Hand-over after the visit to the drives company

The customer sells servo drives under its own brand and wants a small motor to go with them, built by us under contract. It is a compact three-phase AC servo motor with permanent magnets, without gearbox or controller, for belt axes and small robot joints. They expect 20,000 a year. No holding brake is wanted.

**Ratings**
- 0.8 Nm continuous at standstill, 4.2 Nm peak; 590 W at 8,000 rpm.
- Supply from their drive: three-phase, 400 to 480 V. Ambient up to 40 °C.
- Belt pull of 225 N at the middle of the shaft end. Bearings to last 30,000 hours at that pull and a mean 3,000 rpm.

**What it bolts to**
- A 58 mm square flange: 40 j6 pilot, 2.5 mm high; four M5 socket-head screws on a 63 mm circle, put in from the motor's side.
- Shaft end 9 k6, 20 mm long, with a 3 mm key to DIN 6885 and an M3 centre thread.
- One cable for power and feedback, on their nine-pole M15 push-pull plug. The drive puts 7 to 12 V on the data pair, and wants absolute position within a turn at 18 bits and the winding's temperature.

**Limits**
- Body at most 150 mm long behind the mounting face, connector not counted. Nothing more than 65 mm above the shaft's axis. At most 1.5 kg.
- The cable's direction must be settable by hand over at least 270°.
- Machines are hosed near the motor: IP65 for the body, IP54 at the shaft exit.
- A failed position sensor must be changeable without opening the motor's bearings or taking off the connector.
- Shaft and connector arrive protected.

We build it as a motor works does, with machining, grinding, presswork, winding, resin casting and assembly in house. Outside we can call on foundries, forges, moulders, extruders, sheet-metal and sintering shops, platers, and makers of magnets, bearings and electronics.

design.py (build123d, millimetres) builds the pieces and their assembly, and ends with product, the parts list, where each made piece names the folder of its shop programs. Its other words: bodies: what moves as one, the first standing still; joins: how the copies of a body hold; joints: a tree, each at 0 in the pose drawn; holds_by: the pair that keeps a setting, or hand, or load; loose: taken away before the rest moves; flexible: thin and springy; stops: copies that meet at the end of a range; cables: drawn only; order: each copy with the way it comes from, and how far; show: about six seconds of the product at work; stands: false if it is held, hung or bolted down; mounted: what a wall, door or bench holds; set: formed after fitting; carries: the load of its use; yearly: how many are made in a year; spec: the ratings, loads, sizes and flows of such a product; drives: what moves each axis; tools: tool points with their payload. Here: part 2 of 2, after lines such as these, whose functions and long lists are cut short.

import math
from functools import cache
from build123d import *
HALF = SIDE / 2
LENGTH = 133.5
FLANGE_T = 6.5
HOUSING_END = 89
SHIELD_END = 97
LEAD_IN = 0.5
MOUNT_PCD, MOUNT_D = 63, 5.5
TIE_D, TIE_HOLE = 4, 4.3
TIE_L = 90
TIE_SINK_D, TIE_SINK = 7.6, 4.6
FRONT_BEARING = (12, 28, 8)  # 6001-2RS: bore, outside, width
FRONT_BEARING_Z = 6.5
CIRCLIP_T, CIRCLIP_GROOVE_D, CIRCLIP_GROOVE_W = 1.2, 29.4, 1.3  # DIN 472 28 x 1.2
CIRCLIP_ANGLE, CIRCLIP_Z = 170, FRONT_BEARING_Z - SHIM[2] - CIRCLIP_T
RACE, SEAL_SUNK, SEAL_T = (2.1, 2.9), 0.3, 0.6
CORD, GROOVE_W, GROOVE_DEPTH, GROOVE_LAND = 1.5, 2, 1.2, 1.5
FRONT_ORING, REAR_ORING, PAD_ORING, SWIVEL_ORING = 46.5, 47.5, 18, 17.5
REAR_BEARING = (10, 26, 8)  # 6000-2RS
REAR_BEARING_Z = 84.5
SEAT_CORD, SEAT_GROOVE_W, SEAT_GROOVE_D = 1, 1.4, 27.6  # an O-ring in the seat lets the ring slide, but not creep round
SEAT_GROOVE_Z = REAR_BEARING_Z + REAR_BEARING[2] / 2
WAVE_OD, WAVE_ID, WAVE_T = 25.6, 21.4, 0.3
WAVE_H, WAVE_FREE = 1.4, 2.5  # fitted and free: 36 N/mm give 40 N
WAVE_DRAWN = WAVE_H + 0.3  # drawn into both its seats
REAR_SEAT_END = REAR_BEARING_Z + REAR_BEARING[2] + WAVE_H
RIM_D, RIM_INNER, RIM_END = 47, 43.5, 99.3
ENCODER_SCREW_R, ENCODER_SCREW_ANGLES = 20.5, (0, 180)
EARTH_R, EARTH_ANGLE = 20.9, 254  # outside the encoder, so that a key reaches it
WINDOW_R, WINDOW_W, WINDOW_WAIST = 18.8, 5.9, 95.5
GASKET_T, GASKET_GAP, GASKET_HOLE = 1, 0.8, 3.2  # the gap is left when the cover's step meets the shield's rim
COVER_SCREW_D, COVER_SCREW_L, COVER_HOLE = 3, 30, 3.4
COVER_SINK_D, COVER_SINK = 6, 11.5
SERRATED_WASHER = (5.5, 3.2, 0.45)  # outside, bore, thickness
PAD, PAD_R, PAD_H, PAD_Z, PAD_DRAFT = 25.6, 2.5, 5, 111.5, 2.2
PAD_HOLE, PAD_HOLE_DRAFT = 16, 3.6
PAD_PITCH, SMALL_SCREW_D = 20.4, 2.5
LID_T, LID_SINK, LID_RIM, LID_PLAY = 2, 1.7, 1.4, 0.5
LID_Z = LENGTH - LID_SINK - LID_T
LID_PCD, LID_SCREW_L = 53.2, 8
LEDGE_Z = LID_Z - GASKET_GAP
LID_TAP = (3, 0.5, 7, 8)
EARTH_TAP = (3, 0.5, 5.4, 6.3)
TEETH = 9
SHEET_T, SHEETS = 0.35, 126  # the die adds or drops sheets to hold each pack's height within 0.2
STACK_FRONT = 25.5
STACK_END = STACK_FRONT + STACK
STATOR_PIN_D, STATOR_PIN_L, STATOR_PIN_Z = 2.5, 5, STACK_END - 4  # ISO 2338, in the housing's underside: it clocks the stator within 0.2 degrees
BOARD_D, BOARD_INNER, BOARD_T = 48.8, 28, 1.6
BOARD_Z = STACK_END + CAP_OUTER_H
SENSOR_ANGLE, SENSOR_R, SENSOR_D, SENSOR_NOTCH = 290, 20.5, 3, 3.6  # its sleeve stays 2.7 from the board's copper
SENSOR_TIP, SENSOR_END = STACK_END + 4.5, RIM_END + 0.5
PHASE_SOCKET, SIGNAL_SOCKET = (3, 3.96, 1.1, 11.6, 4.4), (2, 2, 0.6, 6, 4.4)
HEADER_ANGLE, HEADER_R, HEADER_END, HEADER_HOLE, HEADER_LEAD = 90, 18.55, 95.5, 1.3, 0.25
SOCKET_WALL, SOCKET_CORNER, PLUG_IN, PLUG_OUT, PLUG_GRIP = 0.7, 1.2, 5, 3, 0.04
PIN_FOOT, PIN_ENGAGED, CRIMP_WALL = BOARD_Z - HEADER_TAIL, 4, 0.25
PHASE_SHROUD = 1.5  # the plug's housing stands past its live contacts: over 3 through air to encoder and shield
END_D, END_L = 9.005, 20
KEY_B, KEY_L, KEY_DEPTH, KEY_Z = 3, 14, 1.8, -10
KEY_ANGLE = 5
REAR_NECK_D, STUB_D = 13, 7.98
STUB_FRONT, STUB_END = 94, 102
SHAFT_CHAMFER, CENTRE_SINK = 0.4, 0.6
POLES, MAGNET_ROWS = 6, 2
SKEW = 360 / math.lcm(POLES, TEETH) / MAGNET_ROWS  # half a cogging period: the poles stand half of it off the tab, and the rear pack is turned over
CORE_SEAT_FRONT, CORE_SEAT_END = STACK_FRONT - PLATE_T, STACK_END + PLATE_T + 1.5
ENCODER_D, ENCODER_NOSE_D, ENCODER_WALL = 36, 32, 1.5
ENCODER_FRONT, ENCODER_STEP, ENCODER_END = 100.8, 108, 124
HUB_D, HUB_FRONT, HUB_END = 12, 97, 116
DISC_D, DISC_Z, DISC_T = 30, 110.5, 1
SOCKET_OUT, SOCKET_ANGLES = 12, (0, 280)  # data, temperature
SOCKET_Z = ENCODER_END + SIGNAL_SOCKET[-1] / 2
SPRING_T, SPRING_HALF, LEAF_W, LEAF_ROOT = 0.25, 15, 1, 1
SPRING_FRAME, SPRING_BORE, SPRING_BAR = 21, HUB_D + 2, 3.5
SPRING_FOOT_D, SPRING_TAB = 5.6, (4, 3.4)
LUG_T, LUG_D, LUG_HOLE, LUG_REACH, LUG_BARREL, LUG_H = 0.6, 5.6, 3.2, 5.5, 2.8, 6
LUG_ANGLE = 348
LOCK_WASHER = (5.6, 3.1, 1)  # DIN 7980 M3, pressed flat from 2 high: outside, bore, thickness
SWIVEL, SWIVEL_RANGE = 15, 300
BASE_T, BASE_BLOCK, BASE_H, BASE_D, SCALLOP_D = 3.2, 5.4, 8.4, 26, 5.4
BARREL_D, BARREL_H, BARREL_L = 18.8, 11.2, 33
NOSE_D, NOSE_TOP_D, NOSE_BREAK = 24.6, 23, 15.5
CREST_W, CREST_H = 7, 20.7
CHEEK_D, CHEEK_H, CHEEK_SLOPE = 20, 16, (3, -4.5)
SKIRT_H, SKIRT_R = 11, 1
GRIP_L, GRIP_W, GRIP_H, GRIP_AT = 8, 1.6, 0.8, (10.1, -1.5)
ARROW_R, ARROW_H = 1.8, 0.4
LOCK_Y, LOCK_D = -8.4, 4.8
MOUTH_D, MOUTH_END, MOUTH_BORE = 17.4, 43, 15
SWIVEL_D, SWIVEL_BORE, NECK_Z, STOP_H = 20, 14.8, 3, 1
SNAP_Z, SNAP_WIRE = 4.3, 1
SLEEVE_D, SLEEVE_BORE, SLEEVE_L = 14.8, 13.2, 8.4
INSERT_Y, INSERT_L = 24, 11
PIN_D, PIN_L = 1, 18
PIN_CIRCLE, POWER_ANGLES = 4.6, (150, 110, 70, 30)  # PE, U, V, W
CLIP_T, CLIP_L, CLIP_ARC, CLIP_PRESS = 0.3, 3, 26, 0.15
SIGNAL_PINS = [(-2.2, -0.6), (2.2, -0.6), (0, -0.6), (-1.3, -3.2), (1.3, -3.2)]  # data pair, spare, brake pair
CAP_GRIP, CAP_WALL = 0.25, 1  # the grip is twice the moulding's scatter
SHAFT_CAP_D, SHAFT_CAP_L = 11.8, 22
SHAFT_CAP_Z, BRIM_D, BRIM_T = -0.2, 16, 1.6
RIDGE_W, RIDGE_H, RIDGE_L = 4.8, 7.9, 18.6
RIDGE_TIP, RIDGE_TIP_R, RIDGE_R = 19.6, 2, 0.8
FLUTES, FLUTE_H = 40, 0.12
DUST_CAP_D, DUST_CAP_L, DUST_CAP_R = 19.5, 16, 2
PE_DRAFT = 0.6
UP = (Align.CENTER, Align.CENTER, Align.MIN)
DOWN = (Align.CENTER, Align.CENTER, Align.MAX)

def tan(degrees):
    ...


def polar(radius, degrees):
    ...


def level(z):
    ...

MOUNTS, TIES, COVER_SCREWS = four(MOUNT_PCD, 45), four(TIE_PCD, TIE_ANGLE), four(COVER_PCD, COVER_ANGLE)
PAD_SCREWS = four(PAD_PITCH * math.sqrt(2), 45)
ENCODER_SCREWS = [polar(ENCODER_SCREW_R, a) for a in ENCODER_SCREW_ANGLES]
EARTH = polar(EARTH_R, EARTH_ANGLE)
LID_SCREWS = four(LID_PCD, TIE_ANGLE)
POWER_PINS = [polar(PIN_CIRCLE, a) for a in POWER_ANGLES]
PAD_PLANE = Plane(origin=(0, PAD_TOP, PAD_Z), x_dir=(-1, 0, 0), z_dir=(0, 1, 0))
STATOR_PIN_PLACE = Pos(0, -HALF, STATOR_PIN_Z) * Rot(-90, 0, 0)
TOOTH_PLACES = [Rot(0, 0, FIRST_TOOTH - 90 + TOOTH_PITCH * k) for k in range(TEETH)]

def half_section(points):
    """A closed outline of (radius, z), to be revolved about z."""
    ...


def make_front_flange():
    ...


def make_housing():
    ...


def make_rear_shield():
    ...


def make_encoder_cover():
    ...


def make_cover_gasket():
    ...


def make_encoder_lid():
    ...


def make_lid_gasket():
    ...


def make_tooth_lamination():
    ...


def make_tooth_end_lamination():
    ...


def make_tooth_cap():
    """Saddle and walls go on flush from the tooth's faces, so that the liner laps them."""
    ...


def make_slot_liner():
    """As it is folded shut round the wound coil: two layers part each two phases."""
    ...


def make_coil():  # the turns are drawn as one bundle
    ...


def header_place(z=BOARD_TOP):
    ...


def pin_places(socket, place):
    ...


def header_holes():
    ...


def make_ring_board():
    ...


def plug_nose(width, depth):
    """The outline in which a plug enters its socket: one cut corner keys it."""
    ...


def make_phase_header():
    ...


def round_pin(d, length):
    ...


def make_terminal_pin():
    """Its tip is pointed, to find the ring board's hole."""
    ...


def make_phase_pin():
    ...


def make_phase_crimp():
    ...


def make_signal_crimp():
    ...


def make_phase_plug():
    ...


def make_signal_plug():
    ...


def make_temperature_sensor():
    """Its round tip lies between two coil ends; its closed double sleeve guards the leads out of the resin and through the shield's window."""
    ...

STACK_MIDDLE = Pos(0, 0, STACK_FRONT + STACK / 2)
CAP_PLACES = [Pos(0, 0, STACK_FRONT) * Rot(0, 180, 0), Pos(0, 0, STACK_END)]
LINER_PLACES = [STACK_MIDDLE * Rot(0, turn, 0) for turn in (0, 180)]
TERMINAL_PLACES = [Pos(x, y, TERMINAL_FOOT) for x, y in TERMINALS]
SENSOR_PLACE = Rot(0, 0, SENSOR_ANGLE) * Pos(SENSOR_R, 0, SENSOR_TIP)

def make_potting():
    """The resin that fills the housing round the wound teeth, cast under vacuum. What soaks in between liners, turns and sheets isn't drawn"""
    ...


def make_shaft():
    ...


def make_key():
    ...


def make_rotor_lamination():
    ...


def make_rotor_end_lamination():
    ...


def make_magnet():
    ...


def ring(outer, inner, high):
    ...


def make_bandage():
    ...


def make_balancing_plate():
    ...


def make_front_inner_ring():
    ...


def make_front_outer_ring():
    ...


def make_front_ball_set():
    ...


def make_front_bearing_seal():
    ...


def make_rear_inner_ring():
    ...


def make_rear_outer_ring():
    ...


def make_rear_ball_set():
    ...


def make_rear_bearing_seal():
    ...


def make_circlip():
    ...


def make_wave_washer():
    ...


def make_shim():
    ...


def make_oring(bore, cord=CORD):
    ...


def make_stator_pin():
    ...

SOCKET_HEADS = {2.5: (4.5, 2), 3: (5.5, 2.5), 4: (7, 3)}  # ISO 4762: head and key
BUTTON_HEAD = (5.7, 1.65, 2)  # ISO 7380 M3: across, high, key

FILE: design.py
def make_screw(d, length):
    head, key = SOCKET_HEADS[d]
    with BuildPart() as screw:
        Cylinder(head / 2, d, align=UP)
        Cylinder(d / 2, length, align=DOWN)
        chamfer(screw.edges().group_by(Axis.Z)[-1] + screw.edges().group_by(Axis.Z)[0], d / 10)
        with BuildSketch(level(d)):
            RegularPolygon(key / 2, 6, major_radius=False)
        extrude(amount=-0.55 * d, mode=Mode.SUBTRACT)
    return screw.part


def make_lid_screw():
    d, (head, high, key) = LID_TAP[0], BUTTON_HEAD
    with BuildPart() as screw:
        with BuildSketch(Plane.XZ):
            with BuildLine():
                Polyline((0.6 * key, high), (0, high), (0, -LID_SCREW_L), (0.4 * d, -LID_SCREW_L), (d / 2, 0.1 * d - LID_SCREW_L), (d / 2, 0), (head / 2, 0), (head / 2, 0.15 * high))
                RadiusArc((head / 2, 0.15 * high), (0.6 * key, high), -d)
            make_face()
        revolve(axis=Axis.Z)
        with BuildSketch(level(high)):
            RegularPolygon(key / 2, 6, major_radius=False)
        extrude(amount=-key / 2, mode=Mode.SUBTRACT)
    return screw.part


def make_serrated_washer():  # drawn flat, without its teeth
    return ring(*SERRATED_WASHER)


def make_lock_washer():
    outside, bore, thick = LOCK_WASHER
    with BuildPart() as washer:
        add(ring(outside, bore, thick))
        Box(outside, thick / 3, thick, align=(Align.MIN, Align.CENTER, Align.MIN), mode=Mode.SUBTRACT)
    return washer.part


def make_earth_lug():
    """A ring terminal with its barrel bent upright."""
    with BuildPart() as lug:
        with BuildSketch():
            Circle(LUG_D / 2)
            Rectangle(LUG_REACH, LUG_BARREL - 0.4, align=(Align.MIN, Align.CENTER))
            Circle(LUG_HOLE / 2, mode=Mode.SUBTRACT)
        extrude(amount=LUG_T)
        with Locations((LUG_REACH, 0)):
            Cylinder(LUG_BARREL / 2, LUG_H, align=UP)
    return lug.part


# ---------------------------------------------------------------- encoder

SOCKET_PLACES = [Rot(0, 0, angle) * Pos(SOCKET_OUT, 0, SOCKET_Z) * Rot(0, 90, 0) for angle in SOCKET_ANGLES]
SPRING_TABS = [Rot(0, 0, turn) * Pos(-LEAF_ROOT - SPRING_TAB[0] / 2, SPRING_HALF - SPRING_TAB[1] / 2) for turn in (0, 180)]


def make_encoder_body():
    hub, nose, outer = HUB_D / 2 + 0.03, ENCODER_NOSE_D / 2, ENCODER_D / 2
    *_, pin, width, depth = SIGNAL_SOCKET
    with BuildPart() as body:
        revolve(half_section([
            (hub, ENCODER_FRONT), (nose, ENCODER_FRONT), (nose, ENCODER_STEP), (outer, ENCODER_STEP), (outer, ENCODER_END - 1), (outer - 1, ENCODER_END),
            (4, ENCODER_END), (4, ENCODER_END - ENCODER_WALL), (outer - ENCODER_WALL, ENCODER_END - ENCODER_WALL),
            (outer - ENCODER_WALL, ENCODER_STEP + ENCODER_WALL), (hub, ENCODER_STEP + ENCODER_WALL)]), Axis.Z)
        with Locations(*[Pos(0, 0, ENCODER_FRONT) * tab for tab in SPRING_TABS]):
            Box(*SPRING_TAB, ENCODER_FRONT - RIM_END - SPRING_T, align=DOWN)
        for place in SOCKET_PLACES:
            with Locations(place):
                Box(depth, width, PLUG_IN + 1, align=DOWN)
            with BuildSketch(Plane(place)):
                add(plug_nose(width, depth))
            extrude(amount=-PLUG_IN, mode=Mode.SUBTRACT)
            with Locations(*pin_places(SIGNAL_SOCKET, place * Pos(0, 0, -PLUG_IN))):
                Cylinder(pin / 2, PIN_ENGAGED, align=UP)
    return body.part


def make_encoder_spring():
    """The spring plate that stops the encoder's body turning: two leaves along x carry the body in a frame, and two along y carry the frame on its feet."""
    corner, leaf = (Align.MAX, Align.MAX), SPRING_HALF + LEAF_ROOT + 1
    with BuildPart() as plate:
        with BuildSketch():
            Circle(SPRING_FRAME / 2)
            Rectangle(3 * SPRING_HALF, SPRING_BAR, rotation=45)
            Rectangle(2 * SPRING_HALF, 2 * SPRING_HALF, mode=Mode.INTERSECT)
            Circle(SPRING_BORE / 2, mode=Mode.SUBTRACT)
            with Locations(*SPRING_TABS):
                Rectangle(*SPRING_TAB)
            with PolarLocations(0, 2):
                with Locations((SPRING_HALF, SPRING_HALF)):
                    Rectangle(leaf, LEAF_W, align=corner)
                    Rectangle(LEAF_W, leaf, align=corner)
                with Locations((ENCODER_SCREW_R, -LEAF_ROOT)):
                    Rectangle(ENCODER_SCREW_R - SPRING_HALF + LEAF_W, SPRING_BAR, align=corner)
            with Locations(*ENCODER_SCREWS):
                Circle(SPRING_FOOT_D / 2)
                Circle(SMALL_SCREW_D / 2 + 0.15, mode=Mode.SUBTRACT)
        extrude(amount=SPRING_T)
    return plate.part


def make_encoder_board():
    return ring(ENCODER_D - 2 * ENCODER_WALL, HUB_D + 2, BOARD_T)


def make_encoder_rotor():
    """The hollow shaft with its code disc."""
    hub, bore, hole = HUB_D / 2, math.ceil(STUB_D) / 2, TIE_HOLE / 2
    with BuildPart() as rotor:
        revolve(half_section([
            (bore + 0.3, HUB_FRONT), (hub, HUB_FRONT), (hub, DISC_Z), (DISC_D / 2, DISC_Z), (DISC_D / 2, DISC_Z + DISC_T), (hub, DISC_Z + DISC_T),
            (hub, HUB_END), (hole, HUB_END), (hole, STUB_END), (bore, STUB_END), (bore, HUB_FRONT + 0.3)]), Axis.Z)
    return rotor.part


# ---------------------------------------------------------------- connector

BARREL = Plane((0, 0, BARREL_H), x_dir=(-1, 0, 0), z_dir=(0, 1, 0))
STOP_ARC = (360 - SWIVEL_RANGE) / 2
SWIVEL_SEAL_Z = BASE_H - 1.6


def sector(inner, outer, z, high, middle, arc):
    with BuildPart() as part:
        revolve(half_section([(inner, z), (outer, z), (outer, z + high), (inner, z + high)]).rotate(Axis.Z, middle - arc / 2), Axis.Z, arc)
    return part.part


def make_connector_base():
    with BuildPart() as base:
        with BuildSketch():
            RectangleRounded(PAD - 0.2, PAD - 0.2, PAD_R)
        extrude(amount=BASE_T)
        Box(PAD_PITCH - SCALLOP_D + 1, PAD - 0.2, BASE_BLOCK, align=UP)
        Cylinder(BASE_D / 2, BASE_H, align=UP)
        chamfer(base.edges().group_by(Axis.Z)[-1], 0.4)
        with Locations(*[(0, side * (PAD / 2 - 0.1 + 1)) for side in (-1, 1)]):
            Box(PAD, 2, BASE_BLOCK, align=UP, mode=Mode.SUBTRACT)
        with Locations(*PAD_SCREWS):
            Cylinder(SMALL_SCREW_D / 2 + 0.15, BASE_T, align=UP, mode=Mode.SUBTRACT)
        with Locations(*[(x, y, BASE_T) for x, y in PAD_SCREWS]):
            Cylinder(SCALLOP_D / 2, BASE_H, align=UP, mode=Mode.SUBTRACT)
        bore = SWIVEL_D / 2
        revolve(half_section([(0, 0), (PAD_HOLE / 2, 0), (PAD_HOLE / 2, NECK_Z), (bore, NECK_Z), (bore, BASE_H - LEAD_IN), (bore + 0.3, BASE_H), (0, BASE_H)]), Axis.Z, mode=Mode.SUBTRACT)
        with Locations((0, 0, SNAP_Z)):
            Cylinder(bore + SNAP_WIRE / 2, SNAP_WIRE + 0.04, mode=Mode.SUBTRACT)
        add(sector(PAD_HOLE / 2 - 1, bore, NECK_Z - STOP_H, STOP_H, 90, 360 - STOP_ARC), mode=Mode.SUBTRACT)  # the stop lug's track
        add(ring(PAD_ORING + CORD + GROOVE_W, PAD_ORING + CORD - GROOVE_W, GROOVE_DEPTH), mode=Mode.SUBTRACT)
    return base.part


def make_connector_elbow():
    foot, neck = BASE_H + 0.1, SWIVEL_D / 2 - 0.03
    with BuildPart() as elbow:
        # barrel, crest and the two cheeks, rounded off at the nose
        with BuildSketch(BARREL.offset(-NOSE_D)):
            Circle(BARREL_D / 2)
            RectangleRounded(CREST_W, CREST_H - BARREL_H, 0.6, align=(Align.CENTER, Align.MIN))
        extrude(amount=NOSE_D + BARREL_L)
        with BuildPart(mode=Mode.PRIVATE) as cheeks:
            with BuildSketch(Plane.YZ):
                Polygon((-NOSE_D, foot), (CHEEK_SLOPE[0], foot), (CHEEK_SLOPE[0], BARREL_H + 1), (CHEEK_SLOPE[1], CHEEK_H), (-NOSE_D, CHEEK_H), align=None)
            extrude(amount=CHEEK_D, both=True)
            with Locations(BARREL):
                Cylinder(CHEEK_D / 2, 2 * NOSE_D, mode=Mode.INTERSECT)
        add(cheeks.part)
        # the skirt over the swivel, with a rib each side to turn it by
        with BuildPart(mode=Mode.PRIVATE) as skirt:
            Cylinder(NOSE_D / 2, SKIRT_H, align=UP)
            fillet(skirt.edges().group_by(Axis.Z)[-1], SKIRT_R)
            with BuildSketch(level(SKIRT_H - SKIRT_R)):
                with Locations(*[(side * GRIP_AT[0], GRIP_AT[1]) for side in (-1, 1)]):
                    SlotOverall(GRIP_L, GRIP_W, rotation=90)
            extrude(amount=SKIRT_R + GRIP_H)
            fillet(skirt.edges().group_by(Axis.Z)[-1], GRIP_W / 3)
        add(skirt.part)
        with BuildSketch(Plane.XZ):
            with BuildLine():
                top = (NOSE_TOP_D / 2, CREST_H + 0.2)
                Polyline((NOSE_D / 2, NOSE_BREAK), (NOSE_D / 2, 0), (2 * NOSE_D, 0), (2 * NOSE_D, top[1]), top)
                TangentArc((NOSE_D / 2, NOSE_BREAK), top, tangent=(0, 1))
            make_face()
        revolve(axis=Axis.Z, revolution_arc=-180, mode=Mode.SUBTRACT)
        # the underside clears the base and its screws
        Cylinder(BASE_D / 2 + 0.3, foot, align=UP, mode=Mode.SUBTRACT)
        Cylinder(PAD / math.sqrt(2) - 0.6, BASE_T + SMALL_SCREW_D + 0.4, align=UP, mode=Mode.SUBTRACT)
        # neck with grooves for snap ring and seal, and the stop lug
        with Locations((0, 0, NECK_Z)):
            Cylinder(neck, foot - NECK_Z, align=UP)
        for middle, width in ((SNAP_Z, SNAP_WIRE + 0.04), (SWIVEL_SEAL_Z, GROOVE_W)):
            with Locations((0, 0, middle - width / 2)):
                add(ring(SWIVEL_D, SWIVEL_D - 2 * GROOVE_DEPTH, width), mode=Mode.SUBTRACT)
        add(sector(PAD_HOLE / 2, neck - 0.2, NECK_Z - STOP_H + 0.1, STOP_H, 90, STOP_ARC))
        # mouth with the groove that the plug locks in
        with Locations(BARREL.offset(BARREL_L)):
            Cylinder(MOUTH_D / 2, MOUTH_END - BARREL_L, align=UP)
        with Locations(BARREL.offset(MOUTH_END - 4)):
            add(ring(MOUTH_D + 1, MOUTH_D - 1, 1.5), mode=Mode.SUBTRACT)
        chamfer(elbow.edges().group_by(Axis.Y)[-1], 0.4)
        # the leads' way
        with Locations(BARREL.offset(INSERT_Y - 5)):
            Cylinder(MOUTH_BORE / 2, MOUTH_END, align=UP, mode=Mode.SUBTRACT)
        with BuildSketch(BARREL.offset(-3)):
            Circle(MOUTH_BORE / 2)
            with Locations((0, foot + 0.9 - BARREL_H)):
                Rectangle(BARREL_D, BARREL_D, align=(Align.CENTER, Align.MAX), mode=Mode.SUBTRACT)
        extrude(amount=INSERT_Y, mode=Mode.SUBTRACT)
        Cylinder(SWIVEL_BORE / 2, BARREL_H + 2, align=UP, mode=Mode.SUBTRACT)
        # the lid's seam and screw, and the arrow that marks the plug's way
        with Locations((0, LOCK_Y, CREST_H)):
            Cylinder(LOCK_D / 2 + 0.2, 1.2, align=DOWN, mode=Mode.SUBTRACT)
            Cylinder(SMALL_SCREW_D / 2, 5, align=DOWN, mode=Mode.SUBTRACT)
        with Locations((0, 0, CREST_H)):
            Box(CREST_W + 1, 0.3, 0.3, align=DOWN, mode=Mode.SUBTRACT)
        with BuildSketch(level(CREST_H)):
            with Locations((0, BARREL_L - 2.4)):
                RegularPolygon(ARROW_R, 3, rotation=90)
        extrude(amount=ARROW_H)
    return elbow.part


def make_swivel_ring():
    """The open wire ring that holds the elbow in the base."""
    with BuildPart() as snap:
        with BuildSketch(Plane.XZ):
            with Locations((SWIVEL_D / 2, 0)):
                Circle(SNAP_WIRE / 2)
        revolve(axis=Axis.Z, revolution_arc=330)
    return snap.part


def make_connector_lid_screw():
    with BuildPart() as screw:
        Cylinder(LOCK_D / 2, 1.2, align=UP)
        chamfer(screw.edges().group_by(Axis.Z)[-1], 0.3)
        Cylinder(SMALL_SCREW_D / 2, 3, align=DOWN)
        with BuildSketch(level(1.2)):
            RegularPolygon(1, 6)
        extrude(amount=-1, mode=Mode.SUBTRACT)
    return screw.part


def make_connector_insert():
    with BuildPart() as insert:
        with BuildSketch():
            Circle(MOUTH_BORE / 2)
            with Locations(*POWER_PINS, *SIGNAL_PINS):
                Circle(PIN_D / 2, mode=Mode.SUBTRACT)
        extrude(amount=INSERT_L)
        with Locations((0, 1.5 - MOUTH_BORE / 2, INSERT_L)):
            Box(2, 1.5, 5, align=UP)  # keys the plug
    return insert.part


def make_contact():
    return round_pin(PIN_D, PIN_L)


def make_earth_clip():
    """The spring that joins the earth contact to the shell, behind the insert; it is drawn into the bore that it presses."""
    bore = MOUTH_BORE / 2 + CLIP_PRESS
    with BuildPart() as clip:
        add(sector(PIN_CIRCLE - PIN_D, bore, -CLIP_T, CLIP_T, 0, CLIP_ARC))
        add(sector(bore - CLIP_T, bore, -CLIP_L, CLIP_L, 0, CLIP_ARC))
        with Locations((PIN_CIRCLE, 0)):
            Cylinder(PIN_D / 2, CLIP_T, align=DOWN, mode=Mode.SUBTRACT)
    return clip.part


def make_lead_sleeve():
    """The insulating sleeve that lines the pad's hole, where the leads twist."""
    with BuildPart() as sleeve:
        add(ring(PAD_HOLE, SLEEVE_BORE, NECK_Z - STOP_H - 0.2))
        with Locations((0, 0, -SLEEVE_L)):
            add(ring(SLEEVE_D, SLEEVE_BORE, SLEEVE_L))
        fillet(sleeve.edges().group_by(Axis.Z)[0], 0.3)
    return sleeve.part


# ---------------------------------------------------------------- transport caps

def shaft_cap_room():
    """The inside, with the key's channel; it grips the shaft near its end."""
    depth = END_L + SHAFT_CAP_Z
    with BuildPart() as room:
        with BuildSketch():
            Circle((END_D - CAP_GRIP) / 2 + (depth - SHAFT_CHAMFER) * tan(PE_DRAFT))
        extrude(amount=depth, taper=PE_DRAFT)
        fillet(room.edges().group_by(Axis.Z)[-1], SHAFT_CHAMFER)
        for z in (0, RIDGE_L - CAP_WALL):
            with BuildSketch(level(z)):
                RectangleRounded(KEY_B + 0.4 - 2 * z * tan(PE_DRAFT), RIDGE_H - CAP_WALL - z * tan(PE_DRAFT), 0.6, align=(Align.CENTER, Align.MIN))
        loft(ruled=True)
    return room.part


def shaft_cap_ridge():
    """The ridge over the key, with a round nose."""
    foot, lean = RIDGE_W / 2 + 0.1, RIDGE_TIP * tan(PE_DRAFT)
    with BuildPart() as ridge:
        with BuildSketch(Plane.XZ) as plan:
            Polygon((-foot, 0), (foot, 0), (foot - lean, RIDGE_TIP), (lean - foot, RIDGE_TIP), align=None)
            fillet(plan.vertices().group_by(Axis.Y)[-1], RIDGE_TIP_R)
        extrude(amount=-RIDGE_H - 1)
        split(bisect_by=Plane((0, RIDGE_H, 0), z_dir=(0, 1, tan(PE_DRAFT))), keep=Keep.BOTTOM)
        fillet([e for e in ridge.faces().sort_by(Axis.Y)[-1].edges() if e.center().Z > 1], RIDGE_R)
    return ridge.part


def make_shaft_cap():
    """Open at z = 0."""
    with BuildPart() as cap:
        with BuildSketch(Plane.XZ):
            with BuildLine():
                shoulder = (SHAFT_CAP_D / 2 - RIDGE_L * tan(PE_DRAFT), RIDGE_L + 1.2)
                Polyline(shoulder, (SHAFT_CAP_D / 2, 0), (0, 0), (0, SHAFT_CAP_L))
                Spline(shoulder, (SHAFT_CAP_D / 2 - 1.3, SHAFT_CAP_L - 0.7), (0, SHAFT_CAP_L), tangents=((-0.05, 1), (-1, 0)))
            make_face()
        revolve(axis=Axis.Z)
        # fine ribs to grip it by
        for z in (BRIM_T / 2, RIDGE_L):
            with BuildSketch(level(z)):
                r = SHAFT_CAP_D / 2 - z * tan(PE_DRAFT)
                Polygon(*[polar(r + 0.02 + FLUTE_H * (k % 2), 180 / FLUTES * k) for k in range(2 * FLUTES)], align=None)
        loft(ruled=True)
        add(shaft_cap_ridge())
        Cylinder(BRIM_D / 2, BRIM_T, align=UP)
        add(shaft_cap_room(), mode=Mode.SUBTRACT)
    return cap.part


def dust_cap_room():
    """The inside; it grips the end of the connector's mouth."""
    with BuildPart() as room:
        with BuildSketch():
            Circle((MOUTH_D - CAP_GRIP) / 2 + (MOUTH_END - BARREL_L - 0.4) * tan(PE_DRAFT))
        extrude(amount=DUST_CAP_L - CAP_WALL, taper=PE_DRAFT)
        fillet(room.edges().group_by(Axis.Z)[-1], DUST_CAP_R - CAP_WALL)
    return room.part


def make_dust_cap():
    """Open at z = 0."""
    with BuildPart() as cap:
        with BuildSketch():
            Circle(DUST_CAP_D / 2)
        extrude(amount=DUST_CAP_L, taper=PE_DRAFT)
        fillet(cap.edges().group_by(Axis.Z)[-1], DUST_CAP_R)
        add(dust_cap_room(), mode=Mode.SUBTRACT)
    return cap.part


# ---------------------------------------------------------------- assembly

MOTOR = Plane((0, 0, HALF), x_dir=(-1, 0, 0), z_dir=(0, 1, 0)).location
ROTOR = MOTOR * Rot(0, 0, KEY_ANGLE)
PACK_SHEETS = SHEETS // MAGNET_ROWS
ROWS = [ROTOR * Pos(0, 0, STACK_FRONT), ROTOR * Pos(0, 0, STACK_END) * Rot(0, 180, 0)]
MAGNET_PLACES = [row * Rot(0, 0, 360 / POLES * k - SKEW / 2) for row in ROWS for k in range(POLES)]
BASE = MOTOR * PAD_PLANE.location
ELBOW = BASE * Rot(0, 0, SWIVEL)
MOUTH = ELBOW * BARREL.location
FLIP = Rot(180, 0, 0)
LUG = MOTOR * Pos(*EARTH, RIM_END) * Rot(0, 0, LUG_ANGLE)


def at(z, frame=MOTOR):
    return frame * Pos(0, 0, z)


def seal_places(bearing, z):
    return [at(z + SEAL_SUNK), at(z + bearing[2] - SEAL_SUNK - SEAL_T)]


if __name__ == "__main__":
    tooth_lamination, tooth_cap, slot_liner, coil = make_tooth_lamination(), make_tooth_cap(), make_slot_liner(), make_coil()
    tooth_end, rotor_end, terminal_pin = make_tooth_end_lamination(), make_rotor_end_lamination(), make_terminal_pin()
    rotor_lamination, magnet, balancing_plate = make_rotor_lamination(), make_magnet(), make_balancing_plate()
    tie_screw, cover_screw = make_screw(TIE_D, TIE_L), make_screw(COVER_SCREW_D, COVER_SCREW_L)
    pad_screw, spring_screw, lid_screw, serrated_washer = make_screw(SMALL_SCREW_D, 8), make_screw(SMALL_SCREW_D, 6), make_lid_screw(), make_serrated_washer()
    front_seal, rear_seal, signal_plug, contact = make_front_bearing_seal(), make_rear_bearing_seal(), make_signal_plug(), make_contact()
    phase_pin, phase_crimp, signal_crimp = make_phase_pin(), make_phase_crimp(), make_signal_crimp()
    assembly = Compound(children=[
        MOTOR * make_housing(),  # Housing-1
        MOTOR * STATOR_PIN_PLACE * make_stator_pin(),  # Stator pin-1
        MOTOR * make_front_flange(),  # Front flange-1
        MOTOR * make_rear_shield(),  # Rear shield-1
        MOTOR * make_encoder_cover(),  # Encoder cover-1
        at(SHIELD_END - (GASKET_T - GASKET_GAP) / 2) * make_cover_gasket(),  # Cover gasket-1
        at(LID_Z) * make_encoder_lid(),  # Encoder lid-1
        at(LEDGE_Z - (GASKET_T - GASKET_GAP) / 2) * make_lid_gasket(),  # Lid gasket-1
        *[MOTOR * Pos(x, y, LID_Z + LID_T) * lid_screw for x, y in LID_SCREWS],  # Lid screw
        at(FLANGE_T + GROOVE_LAND + GROOVE_W / 2) * make_oring(FRONT_ORING),  # Flange O ring-1
        at(HOUSING_END - GROOVE_LAND - GROOVE_W / 2) * make_oring(REAR_ORING),  # Shield O ring-1
        *[MOTOR * Pos(x, y, TIE_SINK) * FLIP * tie_screw for x, y in TIES],  # Tie screw
        *[MOTOR * Pos(x, y, LENGTH - COVER_SINK) * serrated_washer for x, y in COVER_SCREWS],  # Serrated washer
        *[MOTOR * Pos(x, y, LENGTH - COVER_SINK + SERRATED_WASHER[2]) * cover_screw for x, y in COVER_SCREWS],  # Cover screw
        *[at(STACK_FRONT + SHEET_T * k) * tooth * tooth_lamination for tooth in TOOTH_PLACES for k in range(SHEETS - 1)],  # Tooth lamination
        *[at(STACK_END - SHEET_T) * tooth * tooth_end for tooth in TOOTH_PLACES],  # Tooth end lamination
        *[MOTOR * tooth * place * tooth_cap for tooth in TOOTH_PLACES for place in CAP_PLACES],  # Tooth cap
        *[MOTOR * tooth * place * terminal_pin for tooth in TOOTH_PLACES for place in TERMINAL_PLACES],  # Terminal pin
        *[MOTOR * tooth * place * slot_liner for tooth in TOOTH_PLACES for place in LINER_PLACES],  # Slot liner
        *[MOTOR * tooth * STACK_MIDDLE * coil for tooth in TOOTH_PLACES],  # Coil
        at(BOARD_Z) * make_ring_board(),  # Ring board-1
        MOTOR * header_place() * make_phase_header(),  # Phase header-1
        *[MOTOR * place * phase_pin for place in pin_places(PHASE_SOCKET, header_place(PIN_FOOT))],  # Phase pin
        MOTOR * SENSOR_PLACE * make_temperature_sensor(),  # Temperature sensor-1
        MOTOR * make_potting(),  # Potting-1
        ROTOR * make_shaft(),  # Shaft-1
        ROTOR * Plane((0, END_D / 2 - KEY_DEPTH, KEY_Z), x_dir=(0, 0, 1), z_dir=(0, 1, 0)).location * make_key(),  # Key-1
        *[at(SHEET_T * k, row) * rotor_lamination for row in ROWS for k in range(PACK_SHEETS - 1)],  # Rotor lamination
        *[at(SHEET_T * (PACK_SHEETS - 1), row) * rotor_end for row in ROWS],  # Rotor end lamination
        *[place * magnet for place in MAGNET_PLACES],  # Magnet
        at(STACK_FRONT, ROTOR) * make_bandage(),  # Bandage-1
        *[at(z, ROTOR) * balancing_plate for z in (CORE_SEAT_FRONT, STACK_END)],  # Balancing plate
        at(FRONT_BEARING_Z) * make_front_inner_ring(),  # Front inner ring-1
        at(FRONT_BEARING_Z) * make_front_outer_ring(),  # Front outer ring-1
        at(FRONT_BEARING_Z) * make_front_ball_set(),  # Front ball set-1
        *[place * front_seal for place in seal_places(FRONT_BEARING, FRONT_BEARING_Z)],  # Front bearing seal
        at(CIRCLIP_Z + CIRCLIP_T) * make_shim(),  # Shim-1

        at(CIRCLIP_Z) * Rot(0, 0, CIRCLIP_ANGLE + 90) * make_circlip(),  # Circlip-1
        at(REAR_BEARING_Z) * make_rear_inner_ring(),  # Rear inner ring-1
        at(REAR_BEARING_Z) * make_rear_outer_ring(),  # Rear outer ring-1
        at(REAR_BEARING_Z) * make_rear_ball_set(),  # Rear ball set-1
        *[place * rear_seal for place in seal_places(REAR_BEARING, REAR_BEARING_Z)],  # Rear bearing seal
        at(REAR_SEAT_END - (WAVE_H + WAVE_DRAWN) / 2) * make_wave_washer(),  # Wave washer-1
        at(SEAT_GROOVE_Z) * make_oring(REAR_BEARING[1], SEAT_CORD),  # Seat O ring-1
        MOTOR * make_encoder_body(),  # Encoder body-1
        at(RIM_END) * make_encoder_spring(),  # Encoder spring plate-1
        at(DISC_Z + DISC_T + 2) * make_encoder_board(),  # Encoder board-1
        MOTOR * make_encoder_rotor(),  # Encoder rotor-1
        at(HUB_END) * make_screw(TIE_D, 20),  # Encoder centre screw-1
        *[MOTOR * Pos(x, y, RIM_END + SPRING_T) * spring_screw for x, y in ENCODER_SCREWS],  # Spring plate screw
        LUG * make_earth_lug(),  # Earth lug-1
        at(LUG_T, LUG) * make_lock_washer(),  # Lock washer-1
        at(LUG_T + LOCK_WASHER[2], LUG) * make_screw(EARTH_TAP[0], 6),  # Earth screw-1
        MOTOR * header_place(HEADER_END) * make_phase_plug(),  # Phase plug-1
        *[MOTOR * place * phase_crimp for place in pin_places(PHASE_SOCKET, header_place(HEADER_END - PLUG_IN))],  # Phase crimp
        *[MOTOR * place * signal_plug for place in SOCKET_PLACES],  # Signal plug
        *[MOTOR * place * signal_crimp for plug in SOCKET_PLACES for place in pin_places(SIGNAL_SOCKET, plug * Pos(0, 0, -PLUG_IN))],  # Signal crimp
        at(GROOVE_DEPTH / 2, BASE) * make_oring(PAD_ORING),  # Pad O ring-1
        BASE * make_connector_base(),  # Connector base-1
        BASE * make_lead_sleeve(),  # Lead sleeve-1
        at(SWIVEL_SEAL_Z, ELBOW) * make_oring(SWIVEL_ORING),  # Swivel seal-1
        at(SNAP_Z, ELBOW) * make_swivel_ring(),  # Swivel ring-1
        ELBOW * make_connector_elbow(),  # Connector elbow-1
        ELBOW * Pos(0, LOCK_Y, CREST_H - 1.2) * make_connector_lid_screw(),  # Connector lid screw-1
        at(INSERT_Y, MOUTH) * make_connector_insert(),  # Connector insert-1
        *[MOUTH * Pos(x, y, INSERT_Y - 1) * contact for x, y in POWER_PINS + SIGNAL_PINS],  # Contact
        at(INSERT_Y, MOUTH) * Rot(0, 0, POWER_ANGLES[0]) * make_earth_clip(),  # Earth clip-1
        *[BASE * Pos(x, y, BASE_T) * pad_screw for x, y in PAD_SCREWS],  # Connector screw
        at(SHAFT_CAP_Z, ROTOR) * Rot(0, 180, 0) * make_shaft_cap(),  # Shaft cap-1
        at(BARREL_L, MOUTH) * make_dust_cap(),  # Dust cap-1
    ])


def copies(piece, count, first=1):
    return [f"{piece}-{k}" for k in range(first, first + count)]


def put(names, way=None, travel=0, **more):
    step = {"put": [names] if isinstance(names, str) else names, **more}
    return {**step, "from": list(way), "travel": travel} if way else step


def point(frame, *local):
    return [round(v, 3) for v in (frame * Pos(*local)).position]


def way(frame, *local):
    return [round(v, 4) for v in (frame * Pos(*local)).position - frame.position]


FRONT, REAR, TOP = (0, -1, 0), (0, 1, 0), (0, 0, 1)
STACKS = [[*copies("Tooth lamination", SHEETS - 1, 1 + (SHEETS - 1) * k), f"Tooth end lamination-{k + 1}"] for k in range(TEETH)]
PACKS = [[*copies("Rotor lamination", PACK_SHEETS - 1, 1 + (PACK_SHEETS - 1) * k), f"Rotor end lamination-{k + 1}"] for k in range(MAGNET_ROWS)]
CORE, MAGNETS = PACKS[0] + PACKS[1], copies("Magnet", POLES * MAGNET_ROWS)
CONTACTS = copies("Contact", len(POWER_PINS + SIGNAL_PINS))
ELBOW_PARTS = ["Connector elbow-1", "Connector lid screw-1", "Connector insert-1", "Swivel seal-1", "Swivel ring-1", "Earth clip-1", *CONTACTS]
ENCODER_PARTS = ["Encoder body-1", "Encoder spring plate-1", "Encoder board-1", "Encoder rotor-1"]
FRONT_BEARING_PARTS = ["Front outer ring-1", "Front inner ring-1", "Front ball set-1", *copies("Front bearing seal", 2)]
REAR_BEARING_PARTS = ["Rear outer ring-1", "Rear inner ring-1", "Rear ball set-1", *copies("Rear bearing seal", 2)]


def stacked(name, sheets, toward):
    """A pack, as the die stacks it; it is handled as one piece from then on."""
    return {"group": name, "steps": [put(sheets[0]), *[put(sheet, toward, 3) for sheet in sheets[1:]]]}


def wound_tooth_steps(k):
    tooth = MOTOR * TOOTH_PLACES[k]
    return {"group": f"tooth {k + 1}", "steps": [
        put(f"@tooth pack {k + 1}"), put(f"Tooth cap-{2 * k + 1}", FRONT, 10), put(f"Tooth cap-{2 * k + 2}", REAR, 10), put(copies("Terminal pin", 2, 2 * k + 1), REAR, 10),
        put(f"Slot liner-{2 * k + 1}", way(tooth, 1, 0, 0), 10), put(f"Slot liner-{2 * k + 2}", way(tooth, -1, 0, 0), 10),
        put(f"Coil-{k + 1}", in_place="wound")]}


def lead(d, colour, *points):
    """A lead through points given as (body, frame, place, direction)."""
    return {"d": d, "finish": f"{colour} plastic", "through": [[body, point(frame, *place), way(frame, *heading)] for body, frame, place, heading in points]}


def from_contact(pin, in_neck):
    """From a contact's crimp along the barrel, and down through swivel and pad, where the leads twist."""
    x, y = in_neck
    return [("elbow", MOUTH, (*pin, INSERT_Y - 1), (0, 0, -1)), ("elbow", ELBOW, (x, y + 6, BARREL_H + 2 - y / 3), (0, -1, 0)),
            ("elbow", ELBOW, (x, y, NECK_Z + 2), (0, 0, -1)), ("stator", BASE, (x, y, 1 - PAD_H), (0, 0, -1))]


PLUG_BACK, SOCKET_BACK = HEADER_END + PLUG_OUT, SOCKET_OUT + PLUG_OUT
POWER_D, SIGNAL_D = 1.5, 0.9  # 0.5 and 0.14 mm2, PTFE, 600 V
LOOP_R, LOOP_Y, LOOP_Z, LOOP_PITCH = 6, 19.6, 121.5, 1.7  # the slack for the swivel, and for plugging in
# The earth lead's way round the encoder: angle, radius, z and rise. It keeps outside the encoder's body, spring plate and feet as they are drawn out
EARTH_WAY = [(124, 20, 105, 0), (146, 20, 105, 0), (180, 24.8, 105, 0), (214, 20, 105, 0), (225, 22.5, 105, 0), (236, 20, 106, 0.9), (EARTH_ANGLE, 23.8, 114.5, 0)]


def phase_lead(k, colour):
    hole, y = header_holes()[k], LOOP_Y + LOOP_PITCH * k
    return lead(POWER_D, colour, *from_contact(POWER_PINS[k + 1], (2.6 - 1.6 * k, 1.3 * k - 4.4)),
                ("stator", MOTOR, (-LOOP_R, y, LOOP_Z), (0, 0, 1)), ("stator", MOTOR, (0, y, LOOP_Z + LOOP_R), (1, 0, 0)), ("stator", MOTOR, (LOOP_R, y, LOOP_Z), (0, 0, -1)),
                *[("stator", MOTOR, (hole.X, hole.Y, z), (0, 0, -1)) for z in (PLUG_BACK + PHASE_SHROUD, PLUG_BACK)])


def earth_lead(colour):
    """Round the encoder's side to the lug, along the cover's wall, so that the encoder comes out past it."""
    return lead(POWER_D, colour, *from_contact(POWER_PINS[0], (4.7, -2.6)), ("stator", MOTOR, (-5.2, 25.4, PAD_Z - 2.2), (-0.3, -1, 0)),
                *[("stator", MOTOR * Rot(0, 0, angle), (r, 0, z), (0, 1, rise)) for angle, r, z, rise in EARTH_WAY],
                ("stator", LUG, (LUG_REACH, 0, LUG_H + 4), (0, 0, -1)), ("stator", LUG, (LUG_REACH, 0, LUG_H), (0, 0, -1)))


def data_lead(k, colour):  # the two are twisted together
    x = SIGNAL_SOCKET[1] * (k - 0.5)
    return lead(SIGNAL_D, colour, *from_contact(SIGNAL_PINS[k], (-x, 4)), ("stator", MOTOR, (x, LOOP_Y + 4.6, ENCODER_END - 3), (0, 0, 1)),
                ("stator", MOTOR, (x + 1, SOCKET_BACK + 1, SOCKET_Z), (0.5, -1, 0)), ("stator", MOTOR, (SOCKET_BACK - 1, 10 + x, SOCKET_Z), (1, -0.1, 0)),
                ("stator", MOTOR, (SOCKET_BACK + 5.5 + x, 4.5, SOCKET_Z), (0, -1, 0)), ("stator", MOTOR, (SOCKET_BACK, -x, SOCKET_Z), (-1, 0, 0)))


def sensor_lead(k, colour):
    """From the sensor's sleeve to the encoder."""
    start, end, y = MOTOR * Rot(0, 0, SENSOR_ANGLE), MOTOR * Rot(0, 0, SOCKET_ANGLES[1]), SIGNAL_SOCKET[1] * (k - 0.5)
    return lead(SIGNAL_D, colour, ("stator", start, (WINDOW_R, y / 2, SENSOR_END), (0, 0, 1)), ("stator", start, (SENSOR_R, y / 2, ENCODER_STEP), (0, 0, 1)),
                ("stator", end, (SENSOR_R, y, ENCODER_END - 3), (0, 0, 1)), ("stator", end, (SOCKET_BACK, y, SOCKET_Z), (-1, 0, 0)))


PAINT = "#34383e paint"
FRONT_UNIT, REAR_UNIT = (f"deep groove ball bearing {size}, FKM seals, grease to 150 C" for size in ("6001-2RS C3, 12 x 28 x 8", "6000-2RS C3, 10 x 26 x 8"))
POWER_HEADER, POWER_PLUG = (f"keyed {kind}, 3 poles, pitch 3.96, 600 V 10 A" for kind in ("shrouded header", "crimp plug with friction lock"))
SIGNAL_PLUG = "keyed crimp plug with friction lock, 2 poles, pitch 2, 2 A"
ENCODER = "absolute rotary encoder 36 mm, 18 bit single-turn, one-cable digital interface with Pt1000 input, 7 to 12 V 0.1 A"
CONNECTOR = "angled swivel receptacle M15 push-pull, 4 power contacts 630 V 14 A and 5 signal contacts, earth contact bonded to the shell, IP65, with friction swivel"

product = {
    "name": "Compact AC servo motor, 58 mm flange",
    "yearly": 20000,
    "pieces": {
        "Housing": {"folder": "housing", "material": "aluminium 6063-T6", "finish": PAINT},
        "Front flange": {"folder": "front_flange", "material": "aluminium A380", "finish": "aluminium"},  # its rim is coated like the housing
        "Rear shield": {"folder": "rear_shield", "material": "aluminium A380", "finish": PAINT},
        "Encoder cover": {"folder": "encoder_cover", "material": "aluminium A380", "finish": PAINT},
        "Cover gasket": {"folder": "cover_gasket", "material": "rubber FKM", "finish": "black rubber"},
        "Encoder lid": {"folder": "encoder_lid", "material": "aluminium 5052-H32", "finish": PAINT},
        "Lid gasket": {"folder": "lid_gasket", "material": "rubber FKM", "finish": "black rubber"},
        "Tooth lamination": {"folder": "tooth_lamination", "material": "electrical steel M270-35A", "finish": "steel"},
        "Tooth end lamination": {"folder": "tooth_end_lamination", "material": "electrical steel M270-35A", "finish": "steel"},
        "Tooth cap": {"folder": "tooth_cap", "material": "PBT-GF30 V0", "finish": "#e6dcc0 plastic"},
        "Slot liner": {"folder": "slot_liner", "material": "PET", "finish": "white plastic", "set": True},  # NMN laminate, class F, 155 C: polyester film between two aramid papers
        "Ring board": {"folder": "ring_board", "material": "FR4", "finish": "green plastic"},
        "Shaft": {"folder": "shaft", "material": "alloy steel 42CrMo4", "finish": "steel"},
        "Rotor lamination": {"folder": "rotor_lamination", "material": "electrical steel M270-35A", "finish": "steel"},
        "Rotor end lamination": {"folder": "rotor_end_lamination", "material": "electrical steel M270-35A", "finish": "steel"},
        "Balancing plate": {"folder": "balancing_plate", "material": "brass C260", "finish": "brass"},
        "Shaft cap": {"folder": "shaft_cap", "material": "LDPE", "finish": "#e8e830 plastic", "flexible": True},
        "Dust cap": {"folder": "dust_cap", "material": "LDPE", "finish": "#f2f3ea plastic", "flexible": True},
        # coils, potting and bandage are bought as wire, resin and tape, and formed in place
        "Coil": {"bought": "enamelled copper wire 0.335 mm grade 2, class H: 11.6 m wound on the tooth as a coil of 96 turns, 2.25 ohm", "material": "copper", "finish": "copper", "grams": 9.4},
        "Potting": {"bought": "epoxy potting resin, class F, heat-conducting", "material": "resin", "finish": "#6b3f24 plastic", "grams": 24},
        "Terminal pin": {"bought": "winding terminal pin 0.8 x 8.4 with knurled foot, tinned", "material": "phosphor bronze", "finish": "tin", "grams": 0.04},
        "Temperature sensor": {"bought": "winding temperature sensor Pt1000 in a closed double sleeve 3 mm, reinforced insulation tested at 4 kV, with two PTFE leads", "finish": "blue plastic", "grams": 0.3},
        "Phase header": {"bought": POWER_HEADER, "material": "PA6-GF30 V0", "finish": "white plastic", "grams": 0.7},
        "Phase pin": {"bought": POWER_HEADER, "material": "brass C260", "finish": "tin", "grams": 0.12},
        "Phase plug": {"bought": POWER_PLUG, "material": "PA6 V0", "finish": "black plastic", "grams": 0.35},
        "Phase crimp": {"bought": POWER_PLUG, "material": "phosphor bronze", "finish": "tin", "grams": 0.12},
        "Signal plug": {"bought": SIGNAL_PLUG, "material": "PA6 V0", "finish": "black plastic", "grams": 0.16},
        "Signal crimp": {"bought": SIGNAL_PLUG, "material": "phosphor bronze", "finish": "gold", "grams": 0.06},
        "Magnet": {"bought": "neodymium arc magnet N38UH, R14.3 x 2.2 x 21.8, 50 degrees, nickel-plated", "finish": "nickel", "grams": 4.1},
        "Bandage": {"bought": "resin-impregnated glass banding tape 0.25 mm", "finish": "#d8cf9a plastic", "grams": 1.8},
        "Key": {"bought": "parallel key DIN6885 A 3 x 3 x 14, steel C45", "material": "steel C45", "finish": "bright steel", "grams": 0.93},
        "Front inner ring": {"bought": FRONT_UNIT, "material": "bearing steel 100Cr6", "finish": "bright steel", "grams": 5},
        "Front outer ring": {"bought": FRONT_UNIT, "material": "bearing steel 100Cr6", "finish": "bright steel", "grams": 13},
        "Front ball set": {"bought": FRONT_UNIT, "material": "bearing steel 100Cr6", "finish": "bright steel", "grams": 3.4},
        "Front bearing seal": {"bought": FRONT_UNIT, "material": "rubber FKM", "finish": "black rubber", "grams": 0.3},
        "Rear inner ring": {"bought": REAR_UNIT, "material": "bearing steel 100Cr6", "finish": "bright steel", "grams": 4.3},
        "Rear outer ring": {"bought": REAR_UNIT, "material": "bearing steel 100Cr6", "finish": "bright steel", "grams": 11.5},
        "Rear ball set": {"bought": REAR_UNIT, "material": "bearing steel 100Cr6", "finish": "bright steel", "grams": 3.2},
        "Rear bearing seal": {"bought": REAR_UNIT, "material": "rubber FKM", "finish": "black rubber", "grams": 0.3},
        "Circlip": {"bought": "bore circlip DIN 472 28 x 1.2, groove 29.4 x 1.3", "material": "spring steel", "finish": "blackened spring steel", "grams": 1.8, "flexible": True},
        "Shim": {"bought": "shim ring 22 x 28 x 0.3, steel, DIN 988", "material": "steel DC01", "finish": "bright steel", "grams": 0.55},
        "Wave washer": {"bought": f"wave spring washer for bearing 6000, {WAVE_OD} x {WAVE_ID} x {WAVE_T}, free height {WAVE_FREE}, 40 N at {WAVE_H}", "material": "spring steel", "finish": "bright steel", "grams": 0.37, "flexible": True},
        "Flange O ring": {"bought": f"ORING {FRONT_ORING}x{CORD}", "material": "rubber FKM"},
        "Shield O ring": {"bought": f"ORING {REAR_ORING}x{CORD}", "material": "rubber FKM"},
        "Pad O ring": {"bought": f"ORING {PAD_ORING}x{CORD}", "material": "rubber FKM"},
        "Seat O ring": {"bought": f"ORING {REAR_BEARING[1]}x{SEAT_CORD}", "material": "rubber FKM"},
        "Stator pin": {"bought": f"ISO2338 {STATOR_PIN_D}x{STATOR_PIN_L}", "finish": "stainless steel"},
        "Tie screw": {"bought": f"ISO4762 M4x{TIE_L}", "finish": "zinc steel"},
        "Cover screw": {"bought": f"ISO4762 M3x{COVER_SCREW_L}", "finish": "zinc steel"},
        "Serrated washer": {"bought": "serrated safety washer M3, 3.2 x 5.5 x 0.45", "material": "spring steel", "finish": "zinc steel", "grams": 0.05},
        "Lid screw": {"bought": f"ISO7380 M3x{LID_SCREW_L}", "finish": "zinc steel"},
        "Encoder centre screw": {"bought": "ISO4762 M4x20"},
        "Spring plate screw": {"bought": "ISO4762 M2.5x6"},
        "Earth screw": {"bought": "ISO4762 M3x6", "finish": "zinc steel"},
        "Connector screw": {"bought": "ISO4762 M2.5x8", "finish": PAINT},
        "Lock washer": {"bought": "spring lock washer M3, DIN 7980, square section, 3.1 x 5.6 x 1", "material": "spring steel", "finish": "zinc steel", "grams": 0.13},
        "Earth lug": {"bought": "bare ring terminal 0.5 mm2, M3, bent 90 degrees", "material": "copper", "finish": "tin", "grams": 0.4},
        "Encoder body": {"bought": ENCODER, "finish": "aluminium", "grams": 42},
        "Encoder spring plate": {"bought": ENCODER, "finish": "stainless steel", "grams": 0.8},
        "Encoder board": {"bought": ENCODER, "finish": "green plastic", "grams": 5},
        "Encoder rotor": {"bought": ENCODER, "finish": "stainless steel", "grams": 15},
        "Connector base": {"bought": CONNECTOR, "material": "zinc", "finish": PAINT, "grams": 13},
        "Connector elbow": {"bought": CONNECTOR, "material": "zinc", "finish": PAINT, "grams": 41},
        "Connector lid screw": {"bought": CONNECTOR, "finish": "#6d7075 paint", "grams": 0.3},
        "Connector insert": {"bought": CONNECTOR, "material": "PA6-GF30 V0", "finish": "orange plastic", "grams": 2.6},
        "Lead sleeve": {"bought": CONNECTOR, "material": "PA6 V0", "finish": "black plastic", "grams": 0.5},
        "Swivel seal": {"bought": CONNECTOR, "material": "rubber FKM", "finish": "black rubber", "grams": 0.2},
        "Swivel ring": {"bought": CONNECTOR, "material": "stainless spring steel 301", "finish": "stainless steel", "grams": 0.4, "flexible": True},
        "Earth clip": {"bought": CONNECTOR, "material": "phosphor bronze", "finish": "tin", "grams": 0.05, "flexible": True},
        "Contact": {"bought": CONNECTOR, "material": "brass C360", "finish": "gold", "grams": 0.12},
    },
    "bodies": {
        "stator": ["Housing-1"],
        "rotor": ["Shaft-1", "Key-1", *CORE, *MAGNETS, "Bandage-1", *copies("Balancing plate", 2), "Front inner ring-1", "Front ball set-1", "Rear inner ring-1", "Rear ball set-1",
                  "Encoder rotor-1", "Encoder centre screw-1"],
        "elbow": ELBOW_PARTS,
        "shaft cap": ["Shaft cap-1"],
        "dust cap": ["Dust cap-1"],
    },
    # Earth, cover and connector screws go in dry, on bare metal; the others take medium threadlocker: M4 at 1.8 Nm, M3 at 0.8 Nm, M2.5 at 0.5 Nm
    "joins": [
        *[[a, b, "press"] for pack in STACKS + PACKS for a, b in zip(pack, pack[1:])],  # the interlocks
        *[[stack[0], "Potting-1", "glue"] for stack in STACKS],  # the ring of nine is held mainly by the housing, shrunk on at 150 C
        *[[name, "Potting-1", "glue"] for name in ("Housing-1", "Ring board-1", "Temperature sensor-1", *copies("Coil", TEETH), *copies("Tooth cap", 2 * TEETH))],
        *[[name, "Ring board-1", "solder"] for name in (*copies("Phase pin", 3), *copies("Terminal pin", 2 * TEETH))],
        *[[pin, f"Tooth cap-{2 * (k // 2 + 1)}", "press"] for k, pin in enumerate(copies("Terminal pin", 2 * TEETH))],
        *[[pin, f"Coil-{k // 2 + 1}", "solder"] for k, pin in enumerate(copies("Terminal pin", 2 * TEETH))],
        ["Stator pin-1", "Housing-1", "press"], ["Front outer ring-1", "Front flange-1", "press"],
        *[[name, "Shaft-1", "press"] for name in ("Key-1", "Front inner ring-1", "Rear inner ring-1", *copies("Balancing plate", 2), *CORE)],
        *[[name, f"Balancing plate-{1 + k // POLES}", "glue"] for k, name in enumerate(MAGNETS)],  # each is glued mainly to the 63 sheets under it
        *[[name, "Bandage-1", "glue"] for name in MAGNETS],
        # the plugs hold by a friction lock, drawn as a tight nose
        ["Phase plug-1", "Phase header-1", "press"], ["Signal plug-1", "Encoder body-1", "press"], ["Signal plug-2", "Encoder body-1", "press"],
    ],
    "joints": [
        {"name": "shaft", "type": "hinge", "on": "stator", "moves": "rotor", "at": point(MOTOR, 0, 0, FRONT_BEARING_Z), "axis": FRONT},
        {"name": "swivel", "type": "hinge", "on": "stator", "moves": "elbow", "at": point(BASE, 0, 0, BASE_H), "axis": TOP,
         "range": [-SWIVEL_RANGE / 2 - SWIVEL, SWIVEL_RANGE / 2 - SWIVEL], "holds_by": ["Swivel seal-1", "Connector base-1"]},
        {"name": "shaft cap", "type": "slide", "on": "rotor", "moves": "shaft cap", "at": point(MOTOR, 0, 0, 0), "axis": FRONT, "range": [0, 30], "loose": True},
        {"name": "dust cap", "type": "slide", "on": "elbow", "moves": "dust cap", "at": point(MOUTH, 0, 0, BARREL_L), "axis": way(MOUTH, 0, 0, 1), "range": [0, 20], "loose": True},
    ],
    "stops": [{"joint": "swivel", "at": side * SWIVEL_RANGE / 2 - SWIVEL, "between": ["Connector elbow-1", "Connector base-1"]} for side in (-1, 1)],
    # 288 turns a phase, 13.5 ohm between phases: 0.85 Nm hot on 1.5 A, 4.2 Nm on 7.7 A; at 8000 rpm 0.7 Nm, against a back EMF of 307 V
    "drives": [{"joint": "shaft", "by": ["Coil-1", "Magnet-1"], "rated": 0.7, "peak": 4.2, "speed": 8000 * 6, "brake": False}],
    # Rails, both from the separate servo drive, which also holds the stop circuit and safe torque-off:
    #   power, 3 x 400 to 480 V, 1.5 A at standstill and 7.7 A peak: contacts 2 to 4, phase leads, phase plug, ring board, terminal pins, nine coils in star
    #   encoder, 7 to 12 V 0.1 A, on the data pair: contacts 5 and 6, data leads, the encoder's side socket
    # Pt1000: its own sleeved leads, to the encoder's lower socket.
    # Earth: contact 1, earth lead, lug on bare metal of the shield. The cover is bonded to the shield by its bare stop faces and four screws with serrated washers,
    #   the connector's base to the cover by the bare pad and four screws, the lid by its bare seat and screws, and the elbow to contact 1 by the earth clip.
    # There is no brake and no fan; contacts 7 to 9 stay free.
    "cables": [
        phase_lead(0, "black"), phase_lead(1, "brown"), phase_lead(2, "grey"), earth_lead("#7fb52a"),
        data_lead(0, "white"), data_lead(1, "blue"), sensor_lead(0, "red"), sensor_lead(1, "white"),
    ],
    "order": [
        {"group": "housing", "steps": [put("Housing-1"), put("Stator pin-1", way(MOTOR, 0, -1, 0), 8)]},
        put("@housing"),
        *[stacked(f"tooth pack {k + 1}", sheets, REAR) for k, sheets in enumerate(STACKS)],
        *[wound_tooth_steps(k) for k in range(TEETH)],
        {"group": "wired board", "steps": [put("Ring board-1"), put(["Phase header-1", *copies("Phase pin", 3)], REAR, 10)]},
        # the nine teeth close in together, in a fixture
        {"group": "stator", "steps": [put("@tooth 1"), *[put(f"@tooth {k + 1}", way(MOTOR * TOOTH_PLACES[k], 0, 1, 0), 20) for k in range(1, TEETH)],
                                      put("@wired board", REAR, 15), put("Temperature sensor-1", REAR, 12)]},
        put("@stator", REAR, 75),
        put("Potting-1", in_place="poured"),
        {"group": "flange", "steps": [put("Front flange-1"), put(FRONT_BEARING_PARTS, FRONT, 20), put("Shim-1", FRONT, 12), put("Circlip-1", FRONT, 12), put("Flange O ring-1", REAR, 12)]},
        stacked("front pack", PACKS[0], REAR), stacked("rear pack", PACKS[1], FRONT),
        {"group": "rotor", "steps": [
            put("Shaft-1"), put("Balancing plate-1", REAR, 80), put("@front pack", REAR, 80), put("@rear pack", REAR, 60), put("Balancing plate-2", REAR, 35),
            *[put(name, way(place, 1, 0, 0), 10) for name, place in zip(MAGNETS, MAGNET_PLACES)],
            put("Bandage-1", in_place="wound"), put(REAR_BEARING_PARTS, REAR, 20), put("@flange", FRONT, 40)]},
        put("@rotor", FRONT, 100),
        {"group": "shield", "steps": [put("Rear shield-1"), put("Wave washer-1", FRONT, 12), put("Seat O ring-1", FRONT, 8), put("Shield O ring-1", FRONT, 8)]},
        put("@shield", REAR, 22),
        put(copies("Tie screw", 4), FRONT, 100),
        # the connector comes whole, with its leads, plugs and lug, which pass the pad's hole and lie free in the cover; its elbow is swung aside for each screw
        {"group": "cover", "steps": [put("Encoder cover-1"), put("Pad O ring-1", TOP, 5), put(["Connector base-1", "Lead sleeve-1"], TOP, 12), put(copies("Connector screw", 4), TOP, 20), put(ELBOW_PARTS, TOP, 12)]},
        put("Cover gasket-1", REAR, 10), put("@cover", REAR, 10), put(copies("Serrated washer", 4), REAR, 15), put(copies("Cover screw", 4), REAR, 45),
        # all that follows goes in through the fixed cover's open rear
        put(["Phase plug-1", *copies("Phase crimp", 3)], REAR, 45),
        # the earth lead is laid along the cover's wall before the encoder goes in
        put("Earth lug-1", REAR, 38), put("Lock washer-1", REAR, 38), put("Earth screw-1", REAR, 42),
        put(ENCODER_PARTS, REAR, 40), put("Encoder centre screw-1", REAR, 40), put(copies("Spring plate screw", 2), REAR, 42),
        *[put([f"Signal plug-{k + 1}", *copies("Signal crimp", 2, 2 * k + 1)], path=[way(MOTOR * place, 0, 0, PLUG_IN + 0.5), way(MOTOR, 0, 0, 12)]) for k, place in enumerate(SOCKET_PLACES)],
        put("Lid gasket-1", REAR, 8), put("Encoder lid-1", REAR, 8), put(copies("Lid screw", 4), REAR, 14),
        put("Key-1", way(ROTOR, 0, 1, 0), 6), put("Shaft cap-1", FRONT, 25), put("Dust cap-1", way(MOUTH, 0, 0, 1), 15),
    ],
    "show": [
        {"move": {"shaft cap": 30, "dust cap": 20}, "seconds": 0.8},
        {"move": {"swivel": -105}, "seconds": 1},
        {"move": {"shaft": 90}, "seconds": 0.6},
        {"move": {"shaft": -90}, "seconds": 0.7},
        {"move": {"shaft": 1080}, "seconds": 2, "steady": True},
        {"move": {"swivel": 0}, "seconds": 0.9},
    ],
    "tools": [{"on": "Shaft-1", "at": point(MOTOR, 0, 0, KEY_Z), "payload_kg": 23}],
    "stands": False, "mounted": ["Front flange-1"],  # in use it hangs by its flange
    "carries": [{"on": ["Shaft-1"], "newtons": 225}],  # a belt's pull at mid-shaft
    "spec": {
        "grams": 1300, "volts": 480, "watts": 590, "ip": 54,  # the open shaft exit; the housing is IP65
        "mates": [["Front flange-1", f"PCD {MOUNT_PCD}"], ["Shaft-1", "M3"]],
        "loads": [{"joint": "shaft", "newton_metres": 4.2}],
    },
}
